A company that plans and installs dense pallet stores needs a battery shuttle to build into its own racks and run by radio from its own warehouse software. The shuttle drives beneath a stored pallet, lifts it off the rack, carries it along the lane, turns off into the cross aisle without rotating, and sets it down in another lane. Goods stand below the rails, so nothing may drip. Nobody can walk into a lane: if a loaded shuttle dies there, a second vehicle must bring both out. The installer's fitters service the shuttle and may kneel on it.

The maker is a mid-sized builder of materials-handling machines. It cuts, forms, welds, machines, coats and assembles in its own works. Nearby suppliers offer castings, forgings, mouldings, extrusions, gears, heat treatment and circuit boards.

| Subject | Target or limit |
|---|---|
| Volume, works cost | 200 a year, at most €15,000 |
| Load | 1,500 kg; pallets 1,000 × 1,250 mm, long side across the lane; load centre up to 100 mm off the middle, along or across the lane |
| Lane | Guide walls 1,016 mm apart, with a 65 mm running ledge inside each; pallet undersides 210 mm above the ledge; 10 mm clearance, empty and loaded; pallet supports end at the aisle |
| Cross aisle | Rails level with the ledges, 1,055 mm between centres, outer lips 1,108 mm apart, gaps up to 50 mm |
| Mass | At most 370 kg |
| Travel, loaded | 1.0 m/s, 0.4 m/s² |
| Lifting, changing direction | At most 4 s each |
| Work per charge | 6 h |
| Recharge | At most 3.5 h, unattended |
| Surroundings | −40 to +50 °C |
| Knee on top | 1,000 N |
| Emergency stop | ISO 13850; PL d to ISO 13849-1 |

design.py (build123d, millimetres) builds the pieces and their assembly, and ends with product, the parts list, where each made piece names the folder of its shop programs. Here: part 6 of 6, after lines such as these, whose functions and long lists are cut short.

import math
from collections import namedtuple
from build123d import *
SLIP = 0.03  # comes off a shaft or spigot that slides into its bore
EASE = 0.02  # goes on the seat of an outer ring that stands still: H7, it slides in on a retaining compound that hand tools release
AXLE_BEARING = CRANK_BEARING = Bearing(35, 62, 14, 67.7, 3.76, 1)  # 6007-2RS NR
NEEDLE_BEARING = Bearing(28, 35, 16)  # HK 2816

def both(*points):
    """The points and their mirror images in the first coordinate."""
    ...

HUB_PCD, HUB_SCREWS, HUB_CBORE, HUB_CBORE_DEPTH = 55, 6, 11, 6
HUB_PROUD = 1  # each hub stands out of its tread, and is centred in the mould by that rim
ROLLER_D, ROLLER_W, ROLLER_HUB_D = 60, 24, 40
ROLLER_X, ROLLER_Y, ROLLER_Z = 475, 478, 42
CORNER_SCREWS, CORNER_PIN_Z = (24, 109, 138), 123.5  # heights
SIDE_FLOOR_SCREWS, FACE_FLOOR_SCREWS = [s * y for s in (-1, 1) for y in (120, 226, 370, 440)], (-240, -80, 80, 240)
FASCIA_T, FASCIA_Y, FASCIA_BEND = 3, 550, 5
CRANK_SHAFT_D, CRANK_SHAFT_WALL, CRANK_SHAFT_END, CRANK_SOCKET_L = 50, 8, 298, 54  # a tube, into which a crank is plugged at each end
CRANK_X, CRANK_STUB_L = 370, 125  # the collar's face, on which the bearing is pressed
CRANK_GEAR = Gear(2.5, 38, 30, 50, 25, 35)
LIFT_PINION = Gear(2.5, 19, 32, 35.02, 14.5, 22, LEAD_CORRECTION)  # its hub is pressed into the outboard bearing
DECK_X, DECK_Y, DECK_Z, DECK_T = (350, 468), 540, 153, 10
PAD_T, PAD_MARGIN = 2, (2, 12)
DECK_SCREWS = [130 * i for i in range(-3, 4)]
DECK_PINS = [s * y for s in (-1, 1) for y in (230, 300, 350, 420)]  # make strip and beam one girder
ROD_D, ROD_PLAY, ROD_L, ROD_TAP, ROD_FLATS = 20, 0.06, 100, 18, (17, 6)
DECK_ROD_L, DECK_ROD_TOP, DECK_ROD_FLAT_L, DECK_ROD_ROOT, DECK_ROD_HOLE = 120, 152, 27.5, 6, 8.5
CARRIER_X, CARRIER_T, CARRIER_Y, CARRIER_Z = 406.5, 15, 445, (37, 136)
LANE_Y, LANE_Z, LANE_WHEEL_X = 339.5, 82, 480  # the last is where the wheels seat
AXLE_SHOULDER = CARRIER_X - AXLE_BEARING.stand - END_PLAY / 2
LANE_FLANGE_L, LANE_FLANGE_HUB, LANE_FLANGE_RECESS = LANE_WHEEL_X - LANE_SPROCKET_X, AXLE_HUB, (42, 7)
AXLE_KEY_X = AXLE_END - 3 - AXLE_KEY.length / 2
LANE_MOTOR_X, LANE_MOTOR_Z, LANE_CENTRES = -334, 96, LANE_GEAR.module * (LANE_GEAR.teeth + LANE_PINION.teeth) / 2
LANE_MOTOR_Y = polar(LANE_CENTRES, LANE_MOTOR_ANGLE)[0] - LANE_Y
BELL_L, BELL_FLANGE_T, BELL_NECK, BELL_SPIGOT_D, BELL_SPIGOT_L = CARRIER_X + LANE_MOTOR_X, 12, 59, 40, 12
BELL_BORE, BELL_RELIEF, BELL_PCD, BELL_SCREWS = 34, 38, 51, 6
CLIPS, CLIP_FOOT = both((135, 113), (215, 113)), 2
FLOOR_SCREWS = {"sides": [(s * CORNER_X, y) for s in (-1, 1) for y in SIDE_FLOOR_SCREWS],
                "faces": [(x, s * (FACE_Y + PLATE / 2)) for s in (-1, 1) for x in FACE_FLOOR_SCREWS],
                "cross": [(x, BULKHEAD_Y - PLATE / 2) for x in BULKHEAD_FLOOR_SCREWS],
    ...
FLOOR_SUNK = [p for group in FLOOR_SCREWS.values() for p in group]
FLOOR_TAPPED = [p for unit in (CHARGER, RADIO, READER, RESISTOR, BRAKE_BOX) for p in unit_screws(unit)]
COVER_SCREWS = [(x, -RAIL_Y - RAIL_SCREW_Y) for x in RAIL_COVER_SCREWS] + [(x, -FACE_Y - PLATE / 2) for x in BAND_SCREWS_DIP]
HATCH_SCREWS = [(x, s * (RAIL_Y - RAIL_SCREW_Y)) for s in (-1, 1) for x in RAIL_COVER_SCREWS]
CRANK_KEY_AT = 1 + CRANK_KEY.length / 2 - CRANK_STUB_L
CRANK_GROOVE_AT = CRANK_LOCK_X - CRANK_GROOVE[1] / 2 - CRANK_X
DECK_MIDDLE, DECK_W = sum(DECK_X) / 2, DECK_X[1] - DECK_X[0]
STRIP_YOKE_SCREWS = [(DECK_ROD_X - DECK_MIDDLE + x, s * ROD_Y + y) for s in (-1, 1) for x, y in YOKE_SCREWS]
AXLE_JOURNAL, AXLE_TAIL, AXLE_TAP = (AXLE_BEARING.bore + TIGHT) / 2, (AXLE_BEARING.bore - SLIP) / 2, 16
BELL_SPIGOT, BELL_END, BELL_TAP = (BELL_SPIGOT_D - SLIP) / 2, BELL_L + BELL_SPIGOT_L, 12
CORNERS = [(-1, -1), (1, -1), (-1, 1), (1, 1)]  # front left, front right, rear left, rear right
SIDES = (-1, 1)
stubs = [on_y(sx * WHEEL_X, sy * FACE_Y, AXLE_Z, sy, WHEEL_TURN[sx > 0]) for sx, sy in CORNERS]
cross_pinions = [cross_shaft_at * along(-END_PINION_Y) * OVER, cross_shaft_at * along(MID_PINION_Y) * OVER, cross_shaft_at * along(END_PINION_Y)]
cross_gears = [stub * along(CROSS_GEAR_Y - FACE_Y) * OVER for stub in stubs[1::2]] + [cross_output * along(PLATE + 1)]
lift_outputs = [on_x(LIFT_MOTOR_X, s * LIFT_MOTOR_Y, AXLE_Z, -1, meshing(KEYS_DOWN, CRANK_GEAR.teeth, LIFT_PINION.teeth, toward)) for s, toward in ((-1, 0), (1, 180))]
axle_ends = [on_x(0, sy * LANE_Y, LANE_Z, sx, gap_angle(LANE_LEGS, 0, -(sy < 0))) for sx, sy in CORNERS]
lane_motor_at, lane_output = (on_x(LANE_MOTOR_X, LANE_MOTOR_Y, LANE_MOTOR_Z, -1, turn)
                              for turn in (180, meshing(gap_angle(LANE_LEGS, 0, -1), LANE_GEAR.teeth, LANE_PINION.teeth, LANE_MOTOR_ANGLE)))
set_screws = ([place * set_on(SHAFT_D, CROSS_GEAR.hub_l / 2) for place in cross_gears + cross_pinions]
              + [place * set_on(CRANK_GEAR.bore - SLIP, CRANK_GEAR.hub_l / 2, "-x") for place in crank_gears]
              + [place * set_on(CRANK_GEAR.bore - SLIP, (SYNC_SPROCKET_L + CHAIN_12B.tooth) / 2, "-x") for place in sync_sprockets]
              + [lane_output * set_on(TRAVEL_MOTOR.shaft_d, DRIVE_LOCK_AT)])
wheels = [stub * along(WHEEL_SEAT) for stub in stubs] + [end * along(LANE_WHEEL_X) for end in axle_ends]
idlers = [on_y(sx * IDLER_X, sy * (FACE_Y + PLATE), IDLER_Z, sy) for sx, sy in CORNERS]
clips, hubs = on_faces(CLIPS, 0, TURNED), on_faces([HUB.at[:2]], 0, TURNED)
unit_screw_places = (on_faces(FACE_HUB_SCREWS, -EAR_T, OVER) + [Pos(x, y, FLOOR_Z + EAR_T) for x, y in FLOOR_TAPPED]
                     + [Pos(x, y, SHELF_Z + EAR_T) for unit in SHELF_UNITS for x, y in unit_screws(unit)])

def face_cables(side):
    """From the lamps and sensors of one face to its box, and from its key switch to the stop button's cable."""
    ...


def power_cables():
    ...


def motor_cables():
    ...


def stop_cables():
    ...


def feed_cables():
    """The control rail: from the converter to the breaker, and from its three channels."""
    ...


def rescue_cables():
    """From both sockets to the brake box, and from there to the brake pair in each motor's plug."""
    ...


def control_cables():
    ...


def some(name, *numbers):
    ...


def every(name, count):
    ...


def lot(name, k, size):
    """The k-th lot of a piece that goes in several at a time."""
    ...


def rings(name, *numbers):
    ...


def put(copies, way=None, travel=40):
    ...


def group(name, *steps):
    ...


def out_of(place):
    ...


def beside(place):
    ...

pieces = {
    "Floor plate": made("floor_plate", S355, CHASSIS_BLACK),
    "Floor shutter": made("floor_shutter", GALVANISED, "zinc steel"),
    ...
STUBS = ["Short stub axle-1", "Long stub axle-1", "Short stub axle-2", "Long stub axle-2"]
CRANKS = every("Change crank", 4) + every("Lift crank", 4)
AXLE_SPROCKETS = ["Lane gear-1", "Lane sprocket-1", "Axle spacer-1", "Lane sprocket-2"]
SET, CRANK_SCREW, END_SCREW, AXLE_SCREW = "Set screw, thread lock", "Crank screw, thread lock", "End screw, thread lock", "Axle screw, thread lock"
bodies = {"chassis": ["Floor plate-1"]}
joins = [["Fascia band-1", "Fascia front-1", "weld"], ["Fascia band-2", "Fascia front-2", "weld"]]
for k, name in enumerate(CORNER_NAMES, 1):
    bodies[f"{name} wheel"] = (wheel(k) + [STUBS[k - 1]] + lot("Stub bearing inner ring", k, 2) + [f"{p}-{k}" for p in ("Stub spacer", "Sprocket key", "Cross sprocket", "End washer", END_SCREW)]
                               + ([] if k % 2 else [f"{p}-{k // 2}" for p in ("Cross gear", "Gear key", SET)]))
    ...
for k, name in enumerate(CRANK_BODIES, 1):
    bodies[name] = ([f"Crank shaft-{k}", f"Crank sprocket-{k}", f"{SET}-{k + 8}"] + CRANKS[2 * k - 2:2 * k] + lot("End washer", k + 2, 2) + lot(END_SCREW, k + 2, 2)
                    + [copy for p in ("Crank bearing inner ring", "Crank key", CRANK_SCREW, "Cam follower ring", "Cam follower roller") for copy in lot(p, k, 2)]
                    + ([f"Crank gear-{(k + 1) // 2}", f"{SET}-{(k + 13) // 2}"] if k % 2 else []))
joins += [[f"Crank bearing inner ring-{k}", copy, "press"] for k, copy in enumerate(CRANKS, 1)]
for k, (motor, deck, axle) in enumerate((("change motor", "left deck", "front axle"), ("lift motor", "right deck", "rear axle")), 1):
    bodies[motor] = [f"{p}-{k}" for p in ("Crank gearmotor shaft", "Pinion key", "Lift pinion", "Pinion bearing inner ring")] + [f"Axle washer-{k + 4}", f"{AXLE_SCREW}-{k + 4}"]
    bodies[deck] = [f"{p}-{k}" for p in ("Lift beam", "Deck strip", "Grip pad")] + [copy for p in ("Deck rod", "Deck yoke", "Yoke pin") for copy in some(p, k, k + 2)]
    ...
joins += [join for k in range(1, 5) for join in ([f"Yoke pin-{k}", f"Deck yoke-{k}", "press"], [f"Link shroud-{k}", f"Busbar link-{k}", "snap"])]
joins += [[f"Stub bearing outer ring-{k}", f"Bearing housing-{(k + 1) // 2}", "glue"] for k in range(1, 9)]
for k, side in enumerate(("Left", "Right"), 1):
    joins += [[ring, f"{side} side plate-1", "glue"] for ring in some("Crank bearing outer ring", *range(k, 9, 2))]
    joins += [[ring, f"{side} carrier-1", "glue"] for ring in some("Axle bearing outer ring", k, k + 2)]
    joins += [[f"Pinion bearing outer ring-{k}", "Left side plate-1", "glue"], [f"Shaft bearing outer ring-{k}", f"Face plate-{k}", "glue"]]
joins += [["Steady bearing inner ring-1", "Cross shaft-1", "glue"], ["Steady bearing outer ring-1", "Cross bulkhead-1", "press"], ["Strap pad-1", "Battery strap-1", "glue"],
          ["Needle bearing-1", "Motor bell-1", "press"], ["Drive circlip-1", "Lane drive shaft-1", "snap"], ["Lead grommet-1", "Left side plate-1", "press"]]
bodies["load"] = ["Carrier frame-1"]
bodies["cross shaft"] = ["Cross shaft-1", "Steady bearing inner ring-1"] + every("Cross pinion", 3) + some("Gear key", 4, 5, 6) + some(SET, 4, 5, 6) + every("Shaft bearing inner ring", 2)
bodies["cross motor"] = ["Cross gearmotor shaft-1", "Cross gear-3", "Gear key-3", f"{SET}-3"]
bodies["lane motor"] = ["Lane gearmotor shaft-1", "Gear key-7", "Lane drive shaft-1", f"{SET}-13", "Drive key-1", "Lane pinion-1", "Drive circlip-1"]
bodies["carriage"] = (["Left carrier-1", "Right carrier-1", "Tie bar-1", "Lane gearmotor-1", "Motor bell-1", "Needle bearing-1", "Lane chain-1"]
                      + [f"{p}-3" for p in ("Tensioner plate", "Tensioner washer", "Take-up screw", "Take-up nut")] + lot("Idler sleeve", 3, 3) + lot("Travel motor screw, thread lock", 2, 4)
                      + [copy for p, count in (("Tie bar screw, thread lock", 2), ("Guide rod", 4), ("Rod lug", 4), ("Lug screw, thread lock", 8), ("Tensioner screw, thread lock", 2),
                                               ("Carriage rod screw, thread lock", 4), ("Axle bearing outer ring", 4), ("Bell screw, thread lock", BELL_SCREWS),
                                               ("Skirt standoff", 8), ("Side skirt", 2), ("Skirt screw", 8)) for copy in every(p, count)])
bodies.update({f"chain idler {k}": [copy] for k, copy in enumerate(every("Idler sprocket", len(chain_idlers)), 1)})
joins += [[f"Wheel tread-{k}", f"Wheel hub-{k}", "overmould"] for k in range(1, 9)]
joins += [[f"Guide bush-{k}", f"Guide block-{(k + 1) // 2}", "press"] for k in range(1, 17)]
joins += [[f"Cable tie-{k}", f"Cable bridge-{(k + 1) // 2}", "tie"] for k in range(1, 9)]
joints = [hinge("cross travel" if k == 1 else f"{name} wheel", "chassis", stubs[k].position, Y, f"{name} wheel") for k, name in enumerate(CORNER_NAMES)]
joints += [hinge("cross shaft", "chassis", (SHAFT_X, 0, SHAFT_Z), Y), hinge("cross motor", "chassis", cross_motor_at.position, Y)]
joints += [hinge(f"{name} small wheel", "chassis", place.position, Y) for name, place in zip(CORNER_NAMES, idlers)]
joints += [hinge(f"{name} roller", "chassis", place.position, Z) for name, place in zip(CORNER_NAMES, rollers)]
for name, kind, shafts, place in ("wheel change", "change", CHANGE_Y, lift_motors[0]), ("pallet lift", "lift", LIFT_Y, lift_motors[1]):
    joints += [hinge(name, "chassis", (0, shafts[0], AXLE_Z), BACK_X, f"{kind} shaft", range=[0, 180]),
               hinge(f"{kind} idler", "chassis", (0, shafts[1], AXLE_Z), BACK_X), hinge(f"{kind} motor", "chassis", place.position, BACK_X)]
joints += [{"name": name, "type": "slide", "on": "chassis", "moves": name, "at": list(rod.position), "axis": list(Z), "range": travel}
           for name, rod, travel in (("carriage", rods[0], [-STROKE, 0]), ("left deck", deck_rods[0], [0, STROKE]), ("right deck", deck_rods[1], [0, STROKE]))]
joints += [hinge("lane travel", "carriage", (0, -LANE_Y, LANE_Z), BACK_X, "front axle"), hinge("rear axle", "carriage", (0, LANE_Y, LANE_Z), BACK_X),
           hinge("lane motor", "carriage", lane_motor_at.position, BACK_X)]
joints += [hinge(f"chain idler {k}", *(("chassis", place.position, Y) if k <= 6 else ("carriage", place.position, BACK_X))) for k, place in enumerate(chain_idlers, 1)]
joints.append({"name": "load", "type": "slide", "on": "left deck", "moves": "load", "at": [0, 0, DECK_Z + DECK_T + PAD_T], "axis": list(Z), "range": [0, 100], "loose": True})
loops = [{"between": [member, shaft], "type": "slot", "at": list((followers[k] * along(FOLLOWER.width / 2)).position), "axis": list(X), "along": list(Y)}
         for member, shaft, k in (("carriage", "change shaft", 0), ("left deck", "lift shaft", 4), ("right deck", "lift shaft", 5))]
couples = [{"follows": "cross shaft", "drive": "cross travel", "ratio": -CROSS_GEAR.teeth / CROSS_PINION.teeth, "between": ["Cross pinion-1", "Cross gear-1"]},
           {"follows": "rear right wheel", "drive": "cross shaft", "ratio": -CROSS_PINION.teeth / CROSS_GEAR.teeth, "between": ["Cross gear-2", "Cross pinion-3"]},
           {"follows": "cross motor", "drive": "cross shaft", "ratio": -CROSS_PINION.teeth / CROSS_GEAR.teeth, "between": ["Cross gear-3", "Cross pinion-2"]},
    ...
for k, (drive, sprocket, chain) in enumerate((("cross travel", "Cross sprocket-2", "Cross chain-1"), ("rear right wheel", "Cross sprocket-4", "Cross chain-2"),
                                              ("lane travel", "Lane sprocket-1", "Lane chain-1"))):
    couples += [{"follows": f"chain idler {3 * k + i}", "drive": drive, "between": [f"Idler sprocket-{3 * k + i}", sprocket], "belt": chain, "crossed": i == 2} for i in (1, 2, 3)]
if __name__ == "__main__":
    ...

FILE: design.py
    for k, (name, kind) in enumerate((("wheel change", "change"), ("pallet lift", "lift")), 1):
        couples += [{"follows": f"{kind} motor", "drive": name, "ratio": -CRANK_GEAR.teeth / LIFT_PINION.teeth, "between": [f"Lift pinion-{k}", f"Crank gear-{k}"]},
                    {"follows": f"{kind} idler", "drive": name, "ratio": 1, "between": some("Crank sprocket", 2 * k, 2 * k - 1), "belt": f"Crank chain-{k}"}]

    def floor_screws(*kinds):
        return put([f"Floor screw, thread lock-{FLOOR_SUNK.index(p) + 1}" for kind in kinds for p in FLOOR_SCREWS[kind]], "-z", 20)

    def side_screws(k):
        return put(lot("Floor screw, thread lock", k, len(SIDE_FLOOR_SCREWS)), "-z", 20)

    def set_in(k):
        return put([f"{SET}-{k}"], out_of(set_screws[k - 1]), 12)

    def crank_in(k):
        """A crank gets its bearing, key and follower on the bench, and slides into its side plate."""
        out, inward = ("+x", "-x") if k % 2 == 0 else ("-x", "+x")
        return [group(f"crank {k}", put([CRANKS[k - 1]]), put(rings("Crank bearing", k), inward, CRANK_STUB_L + 5), put([f"Crank key-{k}"], "-z", 10),
                      put([f"Cam follower ring-{k}", f"Cam follower roller-{k}"], out, 25), put([f"End washer-{k + 4}"], out, 10), put([f"{END_SCREW}-{k + 4}"], out, 20)),
                put([f"@crank {k}"], out, CRANK_STUB_L + 5)]

    def pinion_in(k):
        """A lift pinion gets its bearing on the bench, and slides through the bearing's seat in the side plate onto its motor's shaft."""
        return [group(f"pinion {k}", put([f"Lift pinion-{k}"]), put(rings("Pinion bearing", k), "-x", 20)), put([f"@pinion {k}"], "-x", 50)]

    def tensioner_on(k, out, inward, screws, spacers=()):
        """The plate gets its screws and idlers on the bench."""
        idler = [[f"Idler sleeve-{i}", f"Idler sprocket-{i}"] for i in range(3 * k - 2, 3 * k + 1)]
        return [group(f"tensioner {k}", put([f"Tensioner plate-{k}"]), put([f"Tensioner washer-{k}"], out, 10), put([f"Take-up screw-{k}"], out, 50), put(idler[1], inward, 40),
                      put([f"Take-up nut-{k}"], inward, 15)),
                *([put(list(spacers), out, 15)] if spacers else []), put(idler[0], out, 30), put(idler[2], out, 30), put([f"@tensioner {k}"], out, 45), put(screws, out, 60)]

    def gear_on(gear, place, key, set_screw_number, travel):
        """A key into its shaft, then the gear over it, then its set screw."""
        return [put([key], beside(place), 10), put([gear], out_of(place), travel), set_in(set_screw_number)]

    def moulded(name, k, way):
        return [put([f"{name} hub-{k}"]), put([f"{name} tread-{k}"], way, 50)]

    order = [put(["Floor plate-1"]), put(["Left side plate-1"], "+z"), side_screws(1), put(["Lead grommet-1"], "-x", 15),
             put(every("Proximity switch", 2) + every("Long proximity switch", 2), "-x", 35),
             put(lot("Proximity switch nut", 1, 4), "-x", 45), put(lot("Proximity switch nut", 2, 4), "+x", 20), *[step for k in (1, 3, 5, 7) for step in crank_in(k)],
             put(every("Crank gear", 2), "+x", 115), put(every("Crank shaft", 4), "+x", 60), set_in(7), set_in(8), put(some(CRANK_SCREW, 1, 3, 5, 7), "+z", 15),
             group("crank drives", put(["Lift bulkhead-1"]), *[put([f"Crank gearmotor-{k}", f"Crank gearmotor shaft-{k}"], "+x", 65) for k in (1, 2)],
                   put(every("Crank motor screw, thread lock", 8), "-x", 30), *[put([f"Pinion key-{k + 1}"], beside(place), 10) for k, place in enumerate(lift_outputs)],
                   put(every("Pillar", 4), "-x", 20), put(lot("Pillar washer", 1, 4), "+x", 10),
                   put(lot("Pillar screw", 1, 4), "+x", 30), put(every("Bundle clip", 2), "+z", 10), put(some("Clip screw", len(clips) + 1, len(clips) + 2), "+z", 12)),
             {"put": ["@crank drives"], "path": [[82, 0, 0], [0, 0, 150]]}, put(lot("Pillar washer", 2, 4), "-x", 10), put(lot("Pillar screw", 2, 4), "-x", 30),
             *pinion_in(1), *pinion_in(2), put(some("Axle washer", 5, 6), "-x", 10), put(some(AXLE_SCREW, 5, 6), "-x", 25),
             {"put": every("Lane axle", 2), "path": [[125, 0, 0], [0, 0, 150]]},
             group("right side", put(["Right side plate-1"]), *[step for k in (2, 4, 6, 8) for step in crank_in(k)], put(every("Crank sprocket", 4), "-x", 105),
                   *[set_in(k) for k in range(9, 13)]),
             put(["@right side"], "+x", 235), side_screws(2), put(some(CRANK_SCREW, 2, 4, 6, 8), "+z", 15),
             group("cross drive", put(["Cross bulkhead-1"]), put(rings("Steady bearing", 1), "-y", 15), put(["Cross gearmotor-1", "Cross gearmotor shaft-1"], "+y", 45),
                   put(lot("Travel motor screw, thread lock", 1, 4), "-y", 25), *gear_on("Cross gear-3", cross_gears[2], "Gear key-3", 3, 35), put(["Cross shaft-1"], "+y", 700),
                   *gear_on("Cross pinion-2", cross_pinions[1], "Gear key-5", 5, 375), *gear_on("Cross pinion-1", cross_pinions[0], "Gear key-4", 4, 85),
                   *gear_on("Cross pinion-3", cross_pinions[2], "Gear key-6", 6, 85)),
             put(["@cross drive"], "+z", 150), put(every("Bulkhead dowel", 2), "-z", 20), floor_screws("cross")]
    for f, (name, out, inward) in enumerate((("front face", "-y", "+y"), ("rear face", "+y", "-y")), 1):
        steps = [put([f"Face plate-{f}"]), put(lot("Bearing housing", f, 2), inward), put(lot("Housing screw, thread lock", f, 8), inward, 20)]
        for k in 2 * f - 1, 2 * f:
            steps += [group(f"stub {k}", put([STUBS[k - 1]]), put(rings("Stub bearing", 2 * k), inward, 100), put([f"Stub spacer-{k}"], inward, 85)), put([f"@stub {k}"], out, 100),
                      put(rings("Stub bearing", 2 * k - 1), inward, 70), put([f"Sprocket key-{k}"], beside(stubs[k - 1]), 10), put([f"Cross sprocket-{k}"], inward, 55)]
        steps += gear_on(f"Cross gear-{f}", cross_gears[f - 1], f"Gear key-{f}", f, 35)
        guides = 2 * f - 1, 2 * f, 2 * f + 3, 2 * f + 4
        steps += [put(lot("End washer", f, 2), inward, 10), put(lot(END_SCREW, f, 2), inward, 20), put(some("Guide block", *guides), inward, 20),
                  put(lot("Guide screw, thread lock", f, 8), out, 25),
                  put([f"Guide bush-{2 * k - 1}" for k in guides], "-z", 25), put([f"Guide bush-{2 * k}" for k in guides], "+z", 25),
                  put(lot("Roller bracket", f, 2), inward, 20), put(lot("Bracket screw", f, 4), out, 30),
                  put(lot("Lamp gasket", f, 2), out, 10), put(lot("Lamp board", f, 2), out, 10), put(lot("Lamp lens", f, 2), out, 20), put(lot("Lamp screw", f, 4), inward, 25),
                  put([f"Obstacle laser-{f}", f"Obstacle laser window-{f}"], out, 30), put(lot("Laser screw", f, 4), out, 12),
                  put([f"Emergency stop switch-{f}", f"Emergency stop button-{f}"], out, 35), put([f"{p}-{f}" for p in ("Key switch", "Rescue socket", "Antenna")], out, 35),
                  put(lot("Panel nut", f, 2) + [f"Antenna nut-{f}"], inward, 22),
                  put([f"Laser sensor{p}-{k}" for k in (2 * f - 1, 2 * f, f + 4) for p in ("", " window")], out, 15), put(lot("Sensor screw", f, 4) + lot("Sensor screw", f + 4, 2), out, 20),
                  put([f"Laser sensor-{f + 6}", f"Laser sensor window-{f + 6}", f"Sensor box-{f}"], inward, 15), put(lot("Sensor screw", f + 6, 2) + lot("Unit screw", f, 2), inward, 20),
                  put(lot("Grommet", f, 2) + lot("Cable clip", f, len(CLIPS)), inward, 15), put([f"Grommet-{f + 4}"], out, 15), put(lot("Clip screw", f, len(CLIPS)), inward, 12),
                  put(lot("Chain slide", f, 2), inward, 20), put(lot("Slide screw", f, 2), out, 30),
                  *tensioner_on(f, inward, out, lot("Cross tensioner screw, thread lock", f, 2), lot("Cross tensioner sleeve", f, 2))]
        if f == 1:
            steps += [put(["Laser sensor-9", "Laser sensor window-9", "Laser sensor lamp-1"], inward, 15), put(lot("Sensor screw", 9, 2), inward, 20)]
        order += [group(name, *steps), put([f"@{name}"], out, 90), put(lot("Corner dowel", f, 2), out, 30), put(lot("Corner screw", f, 2 * len(CORNER_SCREWS)), out, 30),
                  put(rings("Shaft bearing", f), out, 15)]
    # A chain is laid round its sprockets open, and closed with its connecting link or its turnbuckles
    order += [floor_screws("faces")] + [{"put": some(name, k), "in_place": "wound"} for name in ("Cross chain", "Crank chain") for k in (1, 2)]
    order += [{"put": ["Floor shutter-1"], "path": [[-150, 0, 0], [0, 0, 140]]}, put(every("Shutter screw, thread lock", 2), "-z", 15)]
    ON_FLOOR = len(hubs) * 2 + len(FLOOR_TAPPED)
    order += [group("inverters", put(["Heat sink plate-1"]), put(lot("Inverter", 1, 2), "-y", 10), put(lot("Inverter screw, thread lock", 1, 4), "-y", 12),
                    put(lot("Inverter", 2, 2), "+y", 10), put(lot("Inverter screw, thread lock", 2, 4), "+y", 12)),
              put(["Charging block-1", "Charging plates-1", "Code reader-1", "Braking resistor-1", "Brake release box-1"], "+z", 140), {"put": ["Radio-1"], "path": [[0, 0, 2], [0, -20, 0], [0, 0, 140]]},
              put(some("Unit screw", *range(len(hubs) * 2 + 1, ON_FLOOR + 1)), "+z", 12),
              put(["@inverters"], "+z", 140), put(["Battery tray-1"], "+z", 140), put(every("Strap standoff", 2), "+z", 140),
              put(every("Shelf standoff", 12) + ["Hatch standoff-1"], "+z", 130), floor_screws("sink", "tray", "shelves", "hatch"),
              put(["Power shelf-1", "Control shelf-1"], "+z", 60), put(every("Shelf screw", 6) + every("Rail standoff", 6), "+z", 15),
              put(["Main fuse holder-1", "Isolator switch-1", "Main contactor-1", "Bus block-1", "Converter-1", "Control breaker-1", "Safety relay-1"]
                  + every("Cable clamp", 4) + every("Board standoff", 4), "+z", 60),
              put(["Control board-1"], "+z", 60), put(every("Board screw", 4), "+z", 10), put(["Board hood-1"], "+z", 60),
              put(some("Unit screw", *range(ON_FLOOR + 1, len(unit_screw_places) + 1)), "+z", 12),
              put(every("Busbar link", 4), "+z", 40), put(every("Terminal screw", 8), "+z", 15), put(every("Link shroud", 4), "+z", 20), put(["Tie bar-1"], "+x", 790)]
    for s, (side, out) in enumerate((("Left", "-x"), ("Right", "+x")), 1):
        order += [put([f"Lift beam-{s}"], out, 110),
                  put(rings("Axle bearing", s, s + 2), out, 75), put([f"{side} carrier-1"], out, 75), put([f"Tie bar screw, thread lock-{s}"], out, 35)]
    order += [group("lane drive", put(["Lane gearmotor-1", "Lane gearmotor shaft-1"]), put(["Gear key-7"], beside(lane_output), 10), put(["Lane drive shaft-1"], "-x", 40), set_in(13),
                    group("bell", put(["Motor bell-1"]), put(["Needle bearing-1"], "-x", 20)), put(["@bell"], "-x", 115), put(lot("Travel motor screw, thread lock", 2, 4), "-x", 25),
                    put(["Drive key-1"], beside(lane_output), 10)),
              {"put": ["@lane drive"], "path": [[95, 0, 0], [0, 0, 150]]}, put(every("Bell screw, thread lock", BELL_SCREWS), "-x", 30),
              put(["Lane pinion-1"], "-x", 30), put(["Drive circlip-1"], "-x", 10)]
    for k, place in enumerate(axle_ends, 1):
        out = out_of(place)
        order += [{"put": [f"Axle key-{k}"], "path": [[5 * v for v in beside(place)], [70 * v for v in out]]}, put([AXLE_SPROCKETS[k - 1]], out, 60),
                  put([f"Lane flange-{k}"], out, 40), put([f"Axle washer-{k}"], out, 10), put([f"{AXLE_SCREW}-{k}"], out, 25)]
    order += [*tensioner_on(3, "+x", "-x", every("Tensioner screw, thread lock", 2)), {"put": ["Lane chain-1"], "in_place": "wound"},
              put(every("Bridge standoff", 8), "+z", 130), floor_screws("bridges"), put(every("Cable bridge", 4), "+z", 40), put(every("Bridge screw", 8), "+z", 15),
              {"put": every("Cable tie", 8), "in_place": "tied"}]
    for k in range(1, 5):
        order += [group(f"rod {k}", put([f"Guide rod-{k}"]), put([f"Rod lug-{k}"], "+z", 10), put([f"Carriage rod screw, thread lock-{k}"], "+z", 30)),
                  put([f"@rod {k}"], "+z", ROD_L + 20)]
    order.append(put(every("Lug screw, thread lock", 8), "+z", 30))
    for k, (sx, sy) in enumerate(CORNERS, 1):
        order += [put([f"Corner guard-{k}"], "+z", 135), put(lot("Guard screw", k, 2), (sx, 0, 0), 15)]
    for k, place in enumerate(wheels, 1):
        order += [group(f"wheel {k}", *moulded("Wheel", k, out_of(place))), put([f"@wheel {k}"], out_of(place), 40), put(lot("Wheel screw, thread lock", k, HUB_SCREWS), out_of(place), 25)]
    for k, place in enumerate(idlers, 1):
        out = out_of(place)
        order += [put([f"Small wheel pin-{k}"], out, 15),
                  group(f"small wheel {k}", *moulded("Small wheel", k, out), put(rings("Small wheel bearing", 2 * k - 1), out, 32), put(rings("Small wheel bearing", 2 * k), out, 20)),
                  put([f"@small wheel {k}"], out, 35), put([f"Small wheel circlip-{k}"], out, 10), put([f"Small wheel cap-{k}"], out, 10),
                  group(f"roller {k}", *moulded("Guide roller", k, "+z"), put(rings("Roller bearing", 2 * k), "-z", 28), put(rings("Roller bearing", 2 * k - 1), "-z", 18),
                        put([f"Roller circlip-{k}"], "-z", 10)),
                  put([f"Roller spacer-{k}"], "+z", 15), put([f"@roller {k}"], "+z", 20), put([f"Roller cap-{k}"], "+z", 10), put([f"Roller shoulder screw, thread lock-{k}"], "+z", 50)]
    order += [put(every("Battery pack", 2), "+z", 140), group("strap", put(["Battery strap-1"]), put(["Strap pad-1"], "-z", 10)), put(["@strap"], "+z", 30),
              put(every("Short hatch standoff", 2), "+z", 15), put(every("Cover rail", 2), "+z"), put(every("Rail screw", 6), "+z", 25),
              {"put": every("Battery plug", 2), "path": [[0, -12, 0], [0, 0, 45]]}]
    for k, (face, side) in enumerate((("-y", "-x"), ("+y", "+x")), 1):
        order += [put(lot("Skirt standoff", k, 4), side, 15), put([f"Side skirt-{k}"], side, 70), put(lot("Skirt screw", k, 4), side, 15),
                  group(f"fascia {k}", put([f"Fascia band-{k}"]), put([f"Fascia front-{k}"], face, 10)), put([f"@fascia {k}"], face, 65), put(lot("Fascia screw", k, 2), "+z", 15)]
    order += [group("hatch", put(["Battery hatch-1"]), put(every("Finger pull", 2), "+z", 15)), put(["Front cover-1", "Rear cover-1"], "+z", 30), put(["@hatch"], "+z", 30),
              put(every("Cover screw", 2 * len(COVER_SCREWS) + len(HATCH_SCREWS)), "+z", 15)]
    for k, out in enumerate(("-x", "+x"), 1):
        order += [group(f"deck {k}", put([f"Deck strip-{k}"]), put(some("Deck yoke", k, k + 2), "-z", 10), put(lot("Yoke screw, thread lock", k, len(STRIP_YOKE_SCREWS)), "+z", 25),
                        put(some("Deck rod", k, k + 2), "-z", 35), put(some("Yoke pin", k, k + 2), out, 40)), put([f"@deck {k}"], "+z", DECK_ROD_L + 10)]
    order += [put(every("Deck screw", 2 * len(DECK_SCREWS)), "+z", 30), put(every("Deck dowel", 2 * len(DECK_PINS)), "+z", 25),
              put(every("Grip pad", 2), "+z", 10), put(["Carrier frame-1"], "+z", 20)]

    # Bands lie on the sizes as drawn: the cranks' stubs and the lane axles' tails come to f7 in H7, the axles' journals to k6, the needle bearing's seat to N6, the axle bearings' seats to H8.
    axle_seats = [{"at": [y, z, CARRIER_T / 2], "size": [-EASE, 0.03]} for y, z in both((LANE_Y, LANE_Z))]
    fits = {"Crank shaft": [{"at": [0, 0, s * (CRANK_SHAFT_END - CRANK_SOCKET_L / 4)], "size": "H7"} for s in SIDES],
            **{name: [{"at": [0, (CRANK_BEARING.bore - SLIP) / 2, z], "size": "js7"} for z in (CRANK_KEY_AT, CRANK_GROOVE_AT - 2)] for name in ("Change crank", "Lift crank")},
            "Lane axle": [{"at": [0, r, s * z], "size": band} for s in SIDES
                          for r, z, band in ((AXLE_JOURNAL, AXLE_SHOULDER + AXLE_BEARING.width / 2, "js6"), (AXLE_TAIL, AXLE_KEY_X, "js7"))],
            "Lane flange": [{"at": [0, 0, -LANE_FLANGE_L / 2], "size": "H7"}],
            "Motor bell": [{"at": [0, 0, BELL_END - NEEDLE_BEARING.width / 2], "size": "JS6"}, {"at": [BELL_SPIGOT, 0, BELL_END - BELL_SPIGOT_L / 2], "size": "h6"}],
            "Left carrier": axle_seats + [{"at": [LANE_MOTOR_Y, LANE_MOTOR_Z, CARRIER_T / 2], "size": "H8"}], "Right carrier": axle_seats}

    PAYLOAD, PAD_TOP = 1500, DECK_Z + DECK_T + PAD_T
    product = {
        "name": "Four-way pallet shuttle, 1500 kg",
        "yearly": 200,
        "pieces": pieces, "bodies": bodies, "joins": joins, "joints": joints, "loops": loops, "couples": couples,
        # It rolls along y too, on the lane wheels, once these are down; the small wheels carry only at rail gaps
        "rolls": {"along": [1, 0, 0], "wheels": [[joint["name"], f"Wheel tread-{k}"] for k, joint in enumerate(joints[:4], 1)], "driven_by": "cross travel"},
        # At the joint, after the losses of gears and chains.
        "drives": [{"joint": "cross travel", "by": ["Cross gearmotor-1", "Cross gearmotor shaft-1"], "rated": 45, "peak": 105, "speed": 1100, "brake": True},
                   {"joint": "lane travel", "by": ["Lane gearmotor-1", "Lane gearmotor shaft-1"], "rated": 45, "peak": 105, "speed": 1100, "brake": True},
                   {"joint": "wheel change", "by": ["Crank gearmotor-1", "Crank gearmotor shaft-1"], "rated": 370, "peak": 590, "speed": 60, "brake": True},
                   {"joint": "pallet lift", "by": ["Crank gearmotor-2", "Crank gearmotor shaft-2"], "rated": 370, "peak": 590, "speed": 60, "brake": True}],
        "tools": [{"on": f"Grip pad-{k}", "at": [s * DECK_MIDDLE, 0, PAD_TOP], "payload_kg": PAYLOAD / 2} for k, s in enumerate(SIDES, 1)],
        "carries": [{"on": every("Grip pad", 2), "newtons": round(PAYLOAD * 9.81)}],
        # Rails. Traction, 25.6 V, 50 A and 120 A for 3 s: two packs > a plug, a 10 mm2 loop and a 60 A fuse each > isolator > contactor > bus block (copper links) >
        #   a 60 A fuse each > four inverters (10 mm2 red and black), and back from the bus block over a link and the fuse holder's minus bar to the packs. One drive runs at a time.
        #   Charging, 29 V 22 A: plates under the floor > their pilot relay > charging fuse > pack fuses > packs, and back from the minus bar (4 mm2 red and black).
        #   Control, 24 V 6 A: the isolator's fused tap and the bus block > converter > breaker, whose three channels (grey, 1 mm2) draw 4.5 A at most:
        #     2 A to the control board, for radio, sensor boxes, packs and crank switches (1.4 A); 4 A to the safety relay, for the contactor's coil and four brakes (2.3 A);
        #     2 A to the inverters' logic (0.8 A). The board's leads to the relay and to the inverters carry signals only.
        # Each gearmotor has its own inverter: orange carries the three phases (travel 10 mm2, cranks 6 mm2) and the brake's pair, green the absolute encoder.
        #   The braking resistor hangs on the wheel change inverter's chopper and takes the whole bus's surplus.
        #   Violet is CAN with 24 V: board > inverters in a chain, packs, sensor boxes; the code reader is a node behind the rear box.
        # Yellow is the stop circuit. Both stop buttons (two channels), both key switches and the resistor's thermal switch go to the safety relay. It drops both channels
        #   of every inverter's safe torque off, the 24 V that holds the four spring brakes open, and the contactor, whose mirror contact it watches.
        # Blue is the brakes' circuit. Each brake's pair leaves its motor's plug for a changeover relay in the brake release box, which at rest joins it to its inverter.
        #   A rescue socket in either face has a common pin and one for each brake: a cart's 24 V pulls that relay over and opens the brake, with the shuttle dead.
        #   The travel brakes are opened to tow it, the lift's to let a half-raised pallet down.
        # Lamps, obstacle lasers, offset, side, pallet and rail sensors plug into the sensor box of their end (black);
        #   the four proximity switches go to the control board, the antennas to the radio.
        "cables": power_cables() + feed_cables() + motor_cables() + stop_cables() + rescue_cables() + control_cables() + face_cables(-1) + face_cables(1),
        "order": order,
        "tolerances": {name: {"general": "ISO 2768-mK", "features": features} for name, features in fits.items()},
        "show": [{"move": {"pallet lift": 180}, "light": True, "seconds": 1.2}, {"move": {"cross travel": 360}, "seconds": 1.5}, {"move": {"wheel change": 80}, "seconds": 1},
                 {"move": {"lane travel": 360}, "seconds": 1}, {"move": {"wheel change": 0}, "seconds": 0.7}, {"move": {"pallet lift": 0}, "seconds": 1}],
        "spec": {"grams": 330000, "size": [2 * ROLLER_X + ROLLER_D, 2 * (FASCIA_Y + HUB_PROUD), PAD_TOP], "volts": 25.6, "watts": 250, "run_hours": 6, "celsius": [-40, 50]},
    }
